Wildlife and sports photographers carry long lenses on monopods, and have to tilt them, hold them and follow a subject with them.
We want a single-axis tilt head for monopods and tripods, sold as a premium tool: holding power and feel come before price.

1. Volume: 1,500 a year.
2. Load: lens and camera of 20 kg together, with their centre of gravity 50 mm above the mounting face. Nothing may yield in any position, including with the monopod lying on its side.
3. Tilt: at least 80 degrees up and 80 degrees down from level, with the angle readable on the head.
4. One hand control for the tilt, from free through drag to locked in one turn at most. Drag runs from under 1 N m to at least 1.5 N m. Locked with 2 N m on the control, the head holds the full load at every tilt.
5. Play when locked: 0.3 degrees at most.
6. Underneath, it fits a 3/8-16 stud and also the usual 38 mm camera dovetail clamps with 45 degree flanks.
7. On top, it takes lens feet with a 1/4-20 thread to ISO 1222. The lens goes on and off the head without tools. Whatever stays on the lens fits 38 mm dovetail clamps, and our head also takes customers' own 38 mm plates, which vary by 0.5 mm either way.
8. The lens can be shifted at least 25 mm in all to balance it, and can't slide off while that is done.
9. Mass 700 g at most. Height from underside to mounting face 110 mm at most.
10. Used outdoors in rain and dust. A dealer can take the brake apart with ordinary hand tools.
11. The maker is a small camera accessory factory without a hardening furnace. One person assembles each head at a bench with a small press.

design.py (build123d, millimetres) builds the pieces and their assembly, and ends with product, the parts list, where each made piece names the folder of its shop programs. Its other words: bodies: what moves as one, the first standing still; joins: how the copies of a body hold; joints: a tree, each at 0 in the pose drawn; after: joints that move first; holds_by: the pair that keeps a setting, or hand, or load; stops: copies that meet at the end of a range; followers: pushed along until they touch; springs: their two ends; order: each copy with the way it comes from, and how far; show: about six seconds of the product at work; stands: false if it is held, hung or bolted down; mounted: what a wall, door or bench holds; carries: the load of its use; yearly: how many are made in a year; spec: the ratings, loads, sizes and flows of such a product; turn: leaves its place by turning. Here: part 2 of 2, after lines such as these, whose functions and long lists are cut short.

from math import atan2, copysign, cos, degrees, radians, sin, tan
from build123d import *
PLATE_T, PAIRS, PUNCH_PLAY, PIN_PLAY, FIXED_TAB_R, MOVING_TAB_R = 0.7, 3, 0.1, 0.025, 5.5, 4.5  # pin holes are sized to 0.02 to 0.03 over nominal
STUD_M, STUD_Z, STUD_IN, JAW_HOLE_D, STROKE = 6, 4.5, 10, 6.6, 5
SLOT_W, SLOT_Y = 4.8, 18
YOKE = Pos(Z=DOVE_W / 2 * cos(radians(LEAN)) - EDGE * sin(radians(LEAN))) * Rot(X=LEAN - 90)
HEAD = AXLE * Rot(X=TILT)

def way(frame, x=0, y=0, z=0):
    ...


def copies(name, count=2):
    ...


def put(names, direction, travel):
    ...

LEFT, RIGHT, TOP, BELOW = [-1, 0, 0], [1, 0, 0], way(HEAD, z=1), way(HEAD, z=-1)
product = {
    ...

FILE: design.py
    "order": [
        put("Yoke-1", way(YOKE, z=1), 20),
        {"put": ["Pressure ring-1"], "path": [[-12, 0, 0], way(YOKE, z=60)]},
        put("Stop block-1", way(YOKE, z=1), 60),
        {"group": "pack", "steps": [  # stacked on a dummy shaft as long as the pack, which the shaft pushes out
            put("Hub-1", TOP, 20), put("Bush-1", LEFT, 15), put("Bush-2", RIGHT, 15), put(copies("Hub pin"), LEFT, 40),
            *[put(f"{kind} plate-{k + 1}", LEFT if k < PAIRS else RIGHT, 20) for k in range(2 * PAIRS) for kind in ("Moving", "Fixed")],
            put("End washer-1", LEFT, 20), put("End washer-2", RIGHT, 20)]},
        put("@pack", way(YOKE, z=1), 60),
        put("Shaft-1", LEFT, 80), put(copies("Key screw"), LEFT, 15), put(copies("Yoke pin"), RIGHT, 65),
        *[put(name, RIGHT, 30) for name in ("Wave spring-1", "Shaft race-1", "Needle cage-1", "Knob race-1")],
        {"group": "tilt knob", "steps": [put("Knob core-1", RIGHT, 20), put("Tilt knob-1", RIGHT, 30)]},
        put("@tilt knob", RIGHT, 30), put("Shaft washer-1", RIGHT, 20), put("Shaft screw-1", RIGHT, 25), put("Tilt cap-1", RIGHT, 10),
        put("Clamp body-1", TOP, 20), put(copies("Clamp screw"), TOP, 25), put(copies("Jaw spring"), LEFT, 20),
        {"group": "jaw", "steps": [put("Jaw-1", LEFT, 20), put(copies("Guide pin"), LEFT, 30)]},
        put("@jaw", LEFT, 30),
        {"group": "clamp knob", "steps": [put("Clamp stem-1", LEFT, 20), put("Clamp knob-1", LEFT, 25), put("Stud-1", LEFT, 50), put("Jaw washer-1", RIGHT, 25)]},
        put("@clamp knob", LEFT, 25), put("Clamp cap-1", LEFT, 10),
        {"group": "plate", "steps": [
            put("Camera plate-1", TOP, 20), put(copies("Pad"), TOP, 10),
            {"put": ["Camera screw-1"], "path": [way(HEAD, y=-2 * SLOT_Y), way(HEAD, z=-20)]},  # screwed through the entry, then slid along the slot
            put("Stop screw-2", BELOW, 10)]},
        put("@plate", way(HEAD, y=1), 95), put("Stop screw-1", BELOW, 10),
    ],
    "show": [
        {"move": {"brake": -300}, "seconds": 0.8}, {"move": {"tilt": 75}, "seconds": 1.2}, {"move": {"tilt": -25}, "seconds": 1.4}, {"move": {"tilt": 0}, "seconds": 0.5},
        {"move": {"brake": 0}, "seconds": 0.6}, {"move": {"clamp": -360}, "seconds": 0.6}, {"move": {"balance": 22}, "seconds": 0.7}, {"move": {"balance": 0}, "seconds": 0.5}, {"move": {"clamp": 0}, "seconds": 0.5},
    ],
    "carries": [{"on": ["Camera plate-1"], "newtons": 250, "way": BELOW}],
    "stands": False, "mounted": ["Yoke-1"],
    "spec": {"grams": 614, "mates": [["Yoke-1", "3/8-16"], ["Camera screw-1", "1/4-20"]],
             "loads": [{"joint": "brake", "newton_metres": 4}, {"joint": "clamp", "newton_metres": 1.5}],  # a hand's full force on each knob
             "work": [{"drive": "clamp", "by": "hand", "out": "jaw", "travel": STROKE, "newtons": 800}]},
}
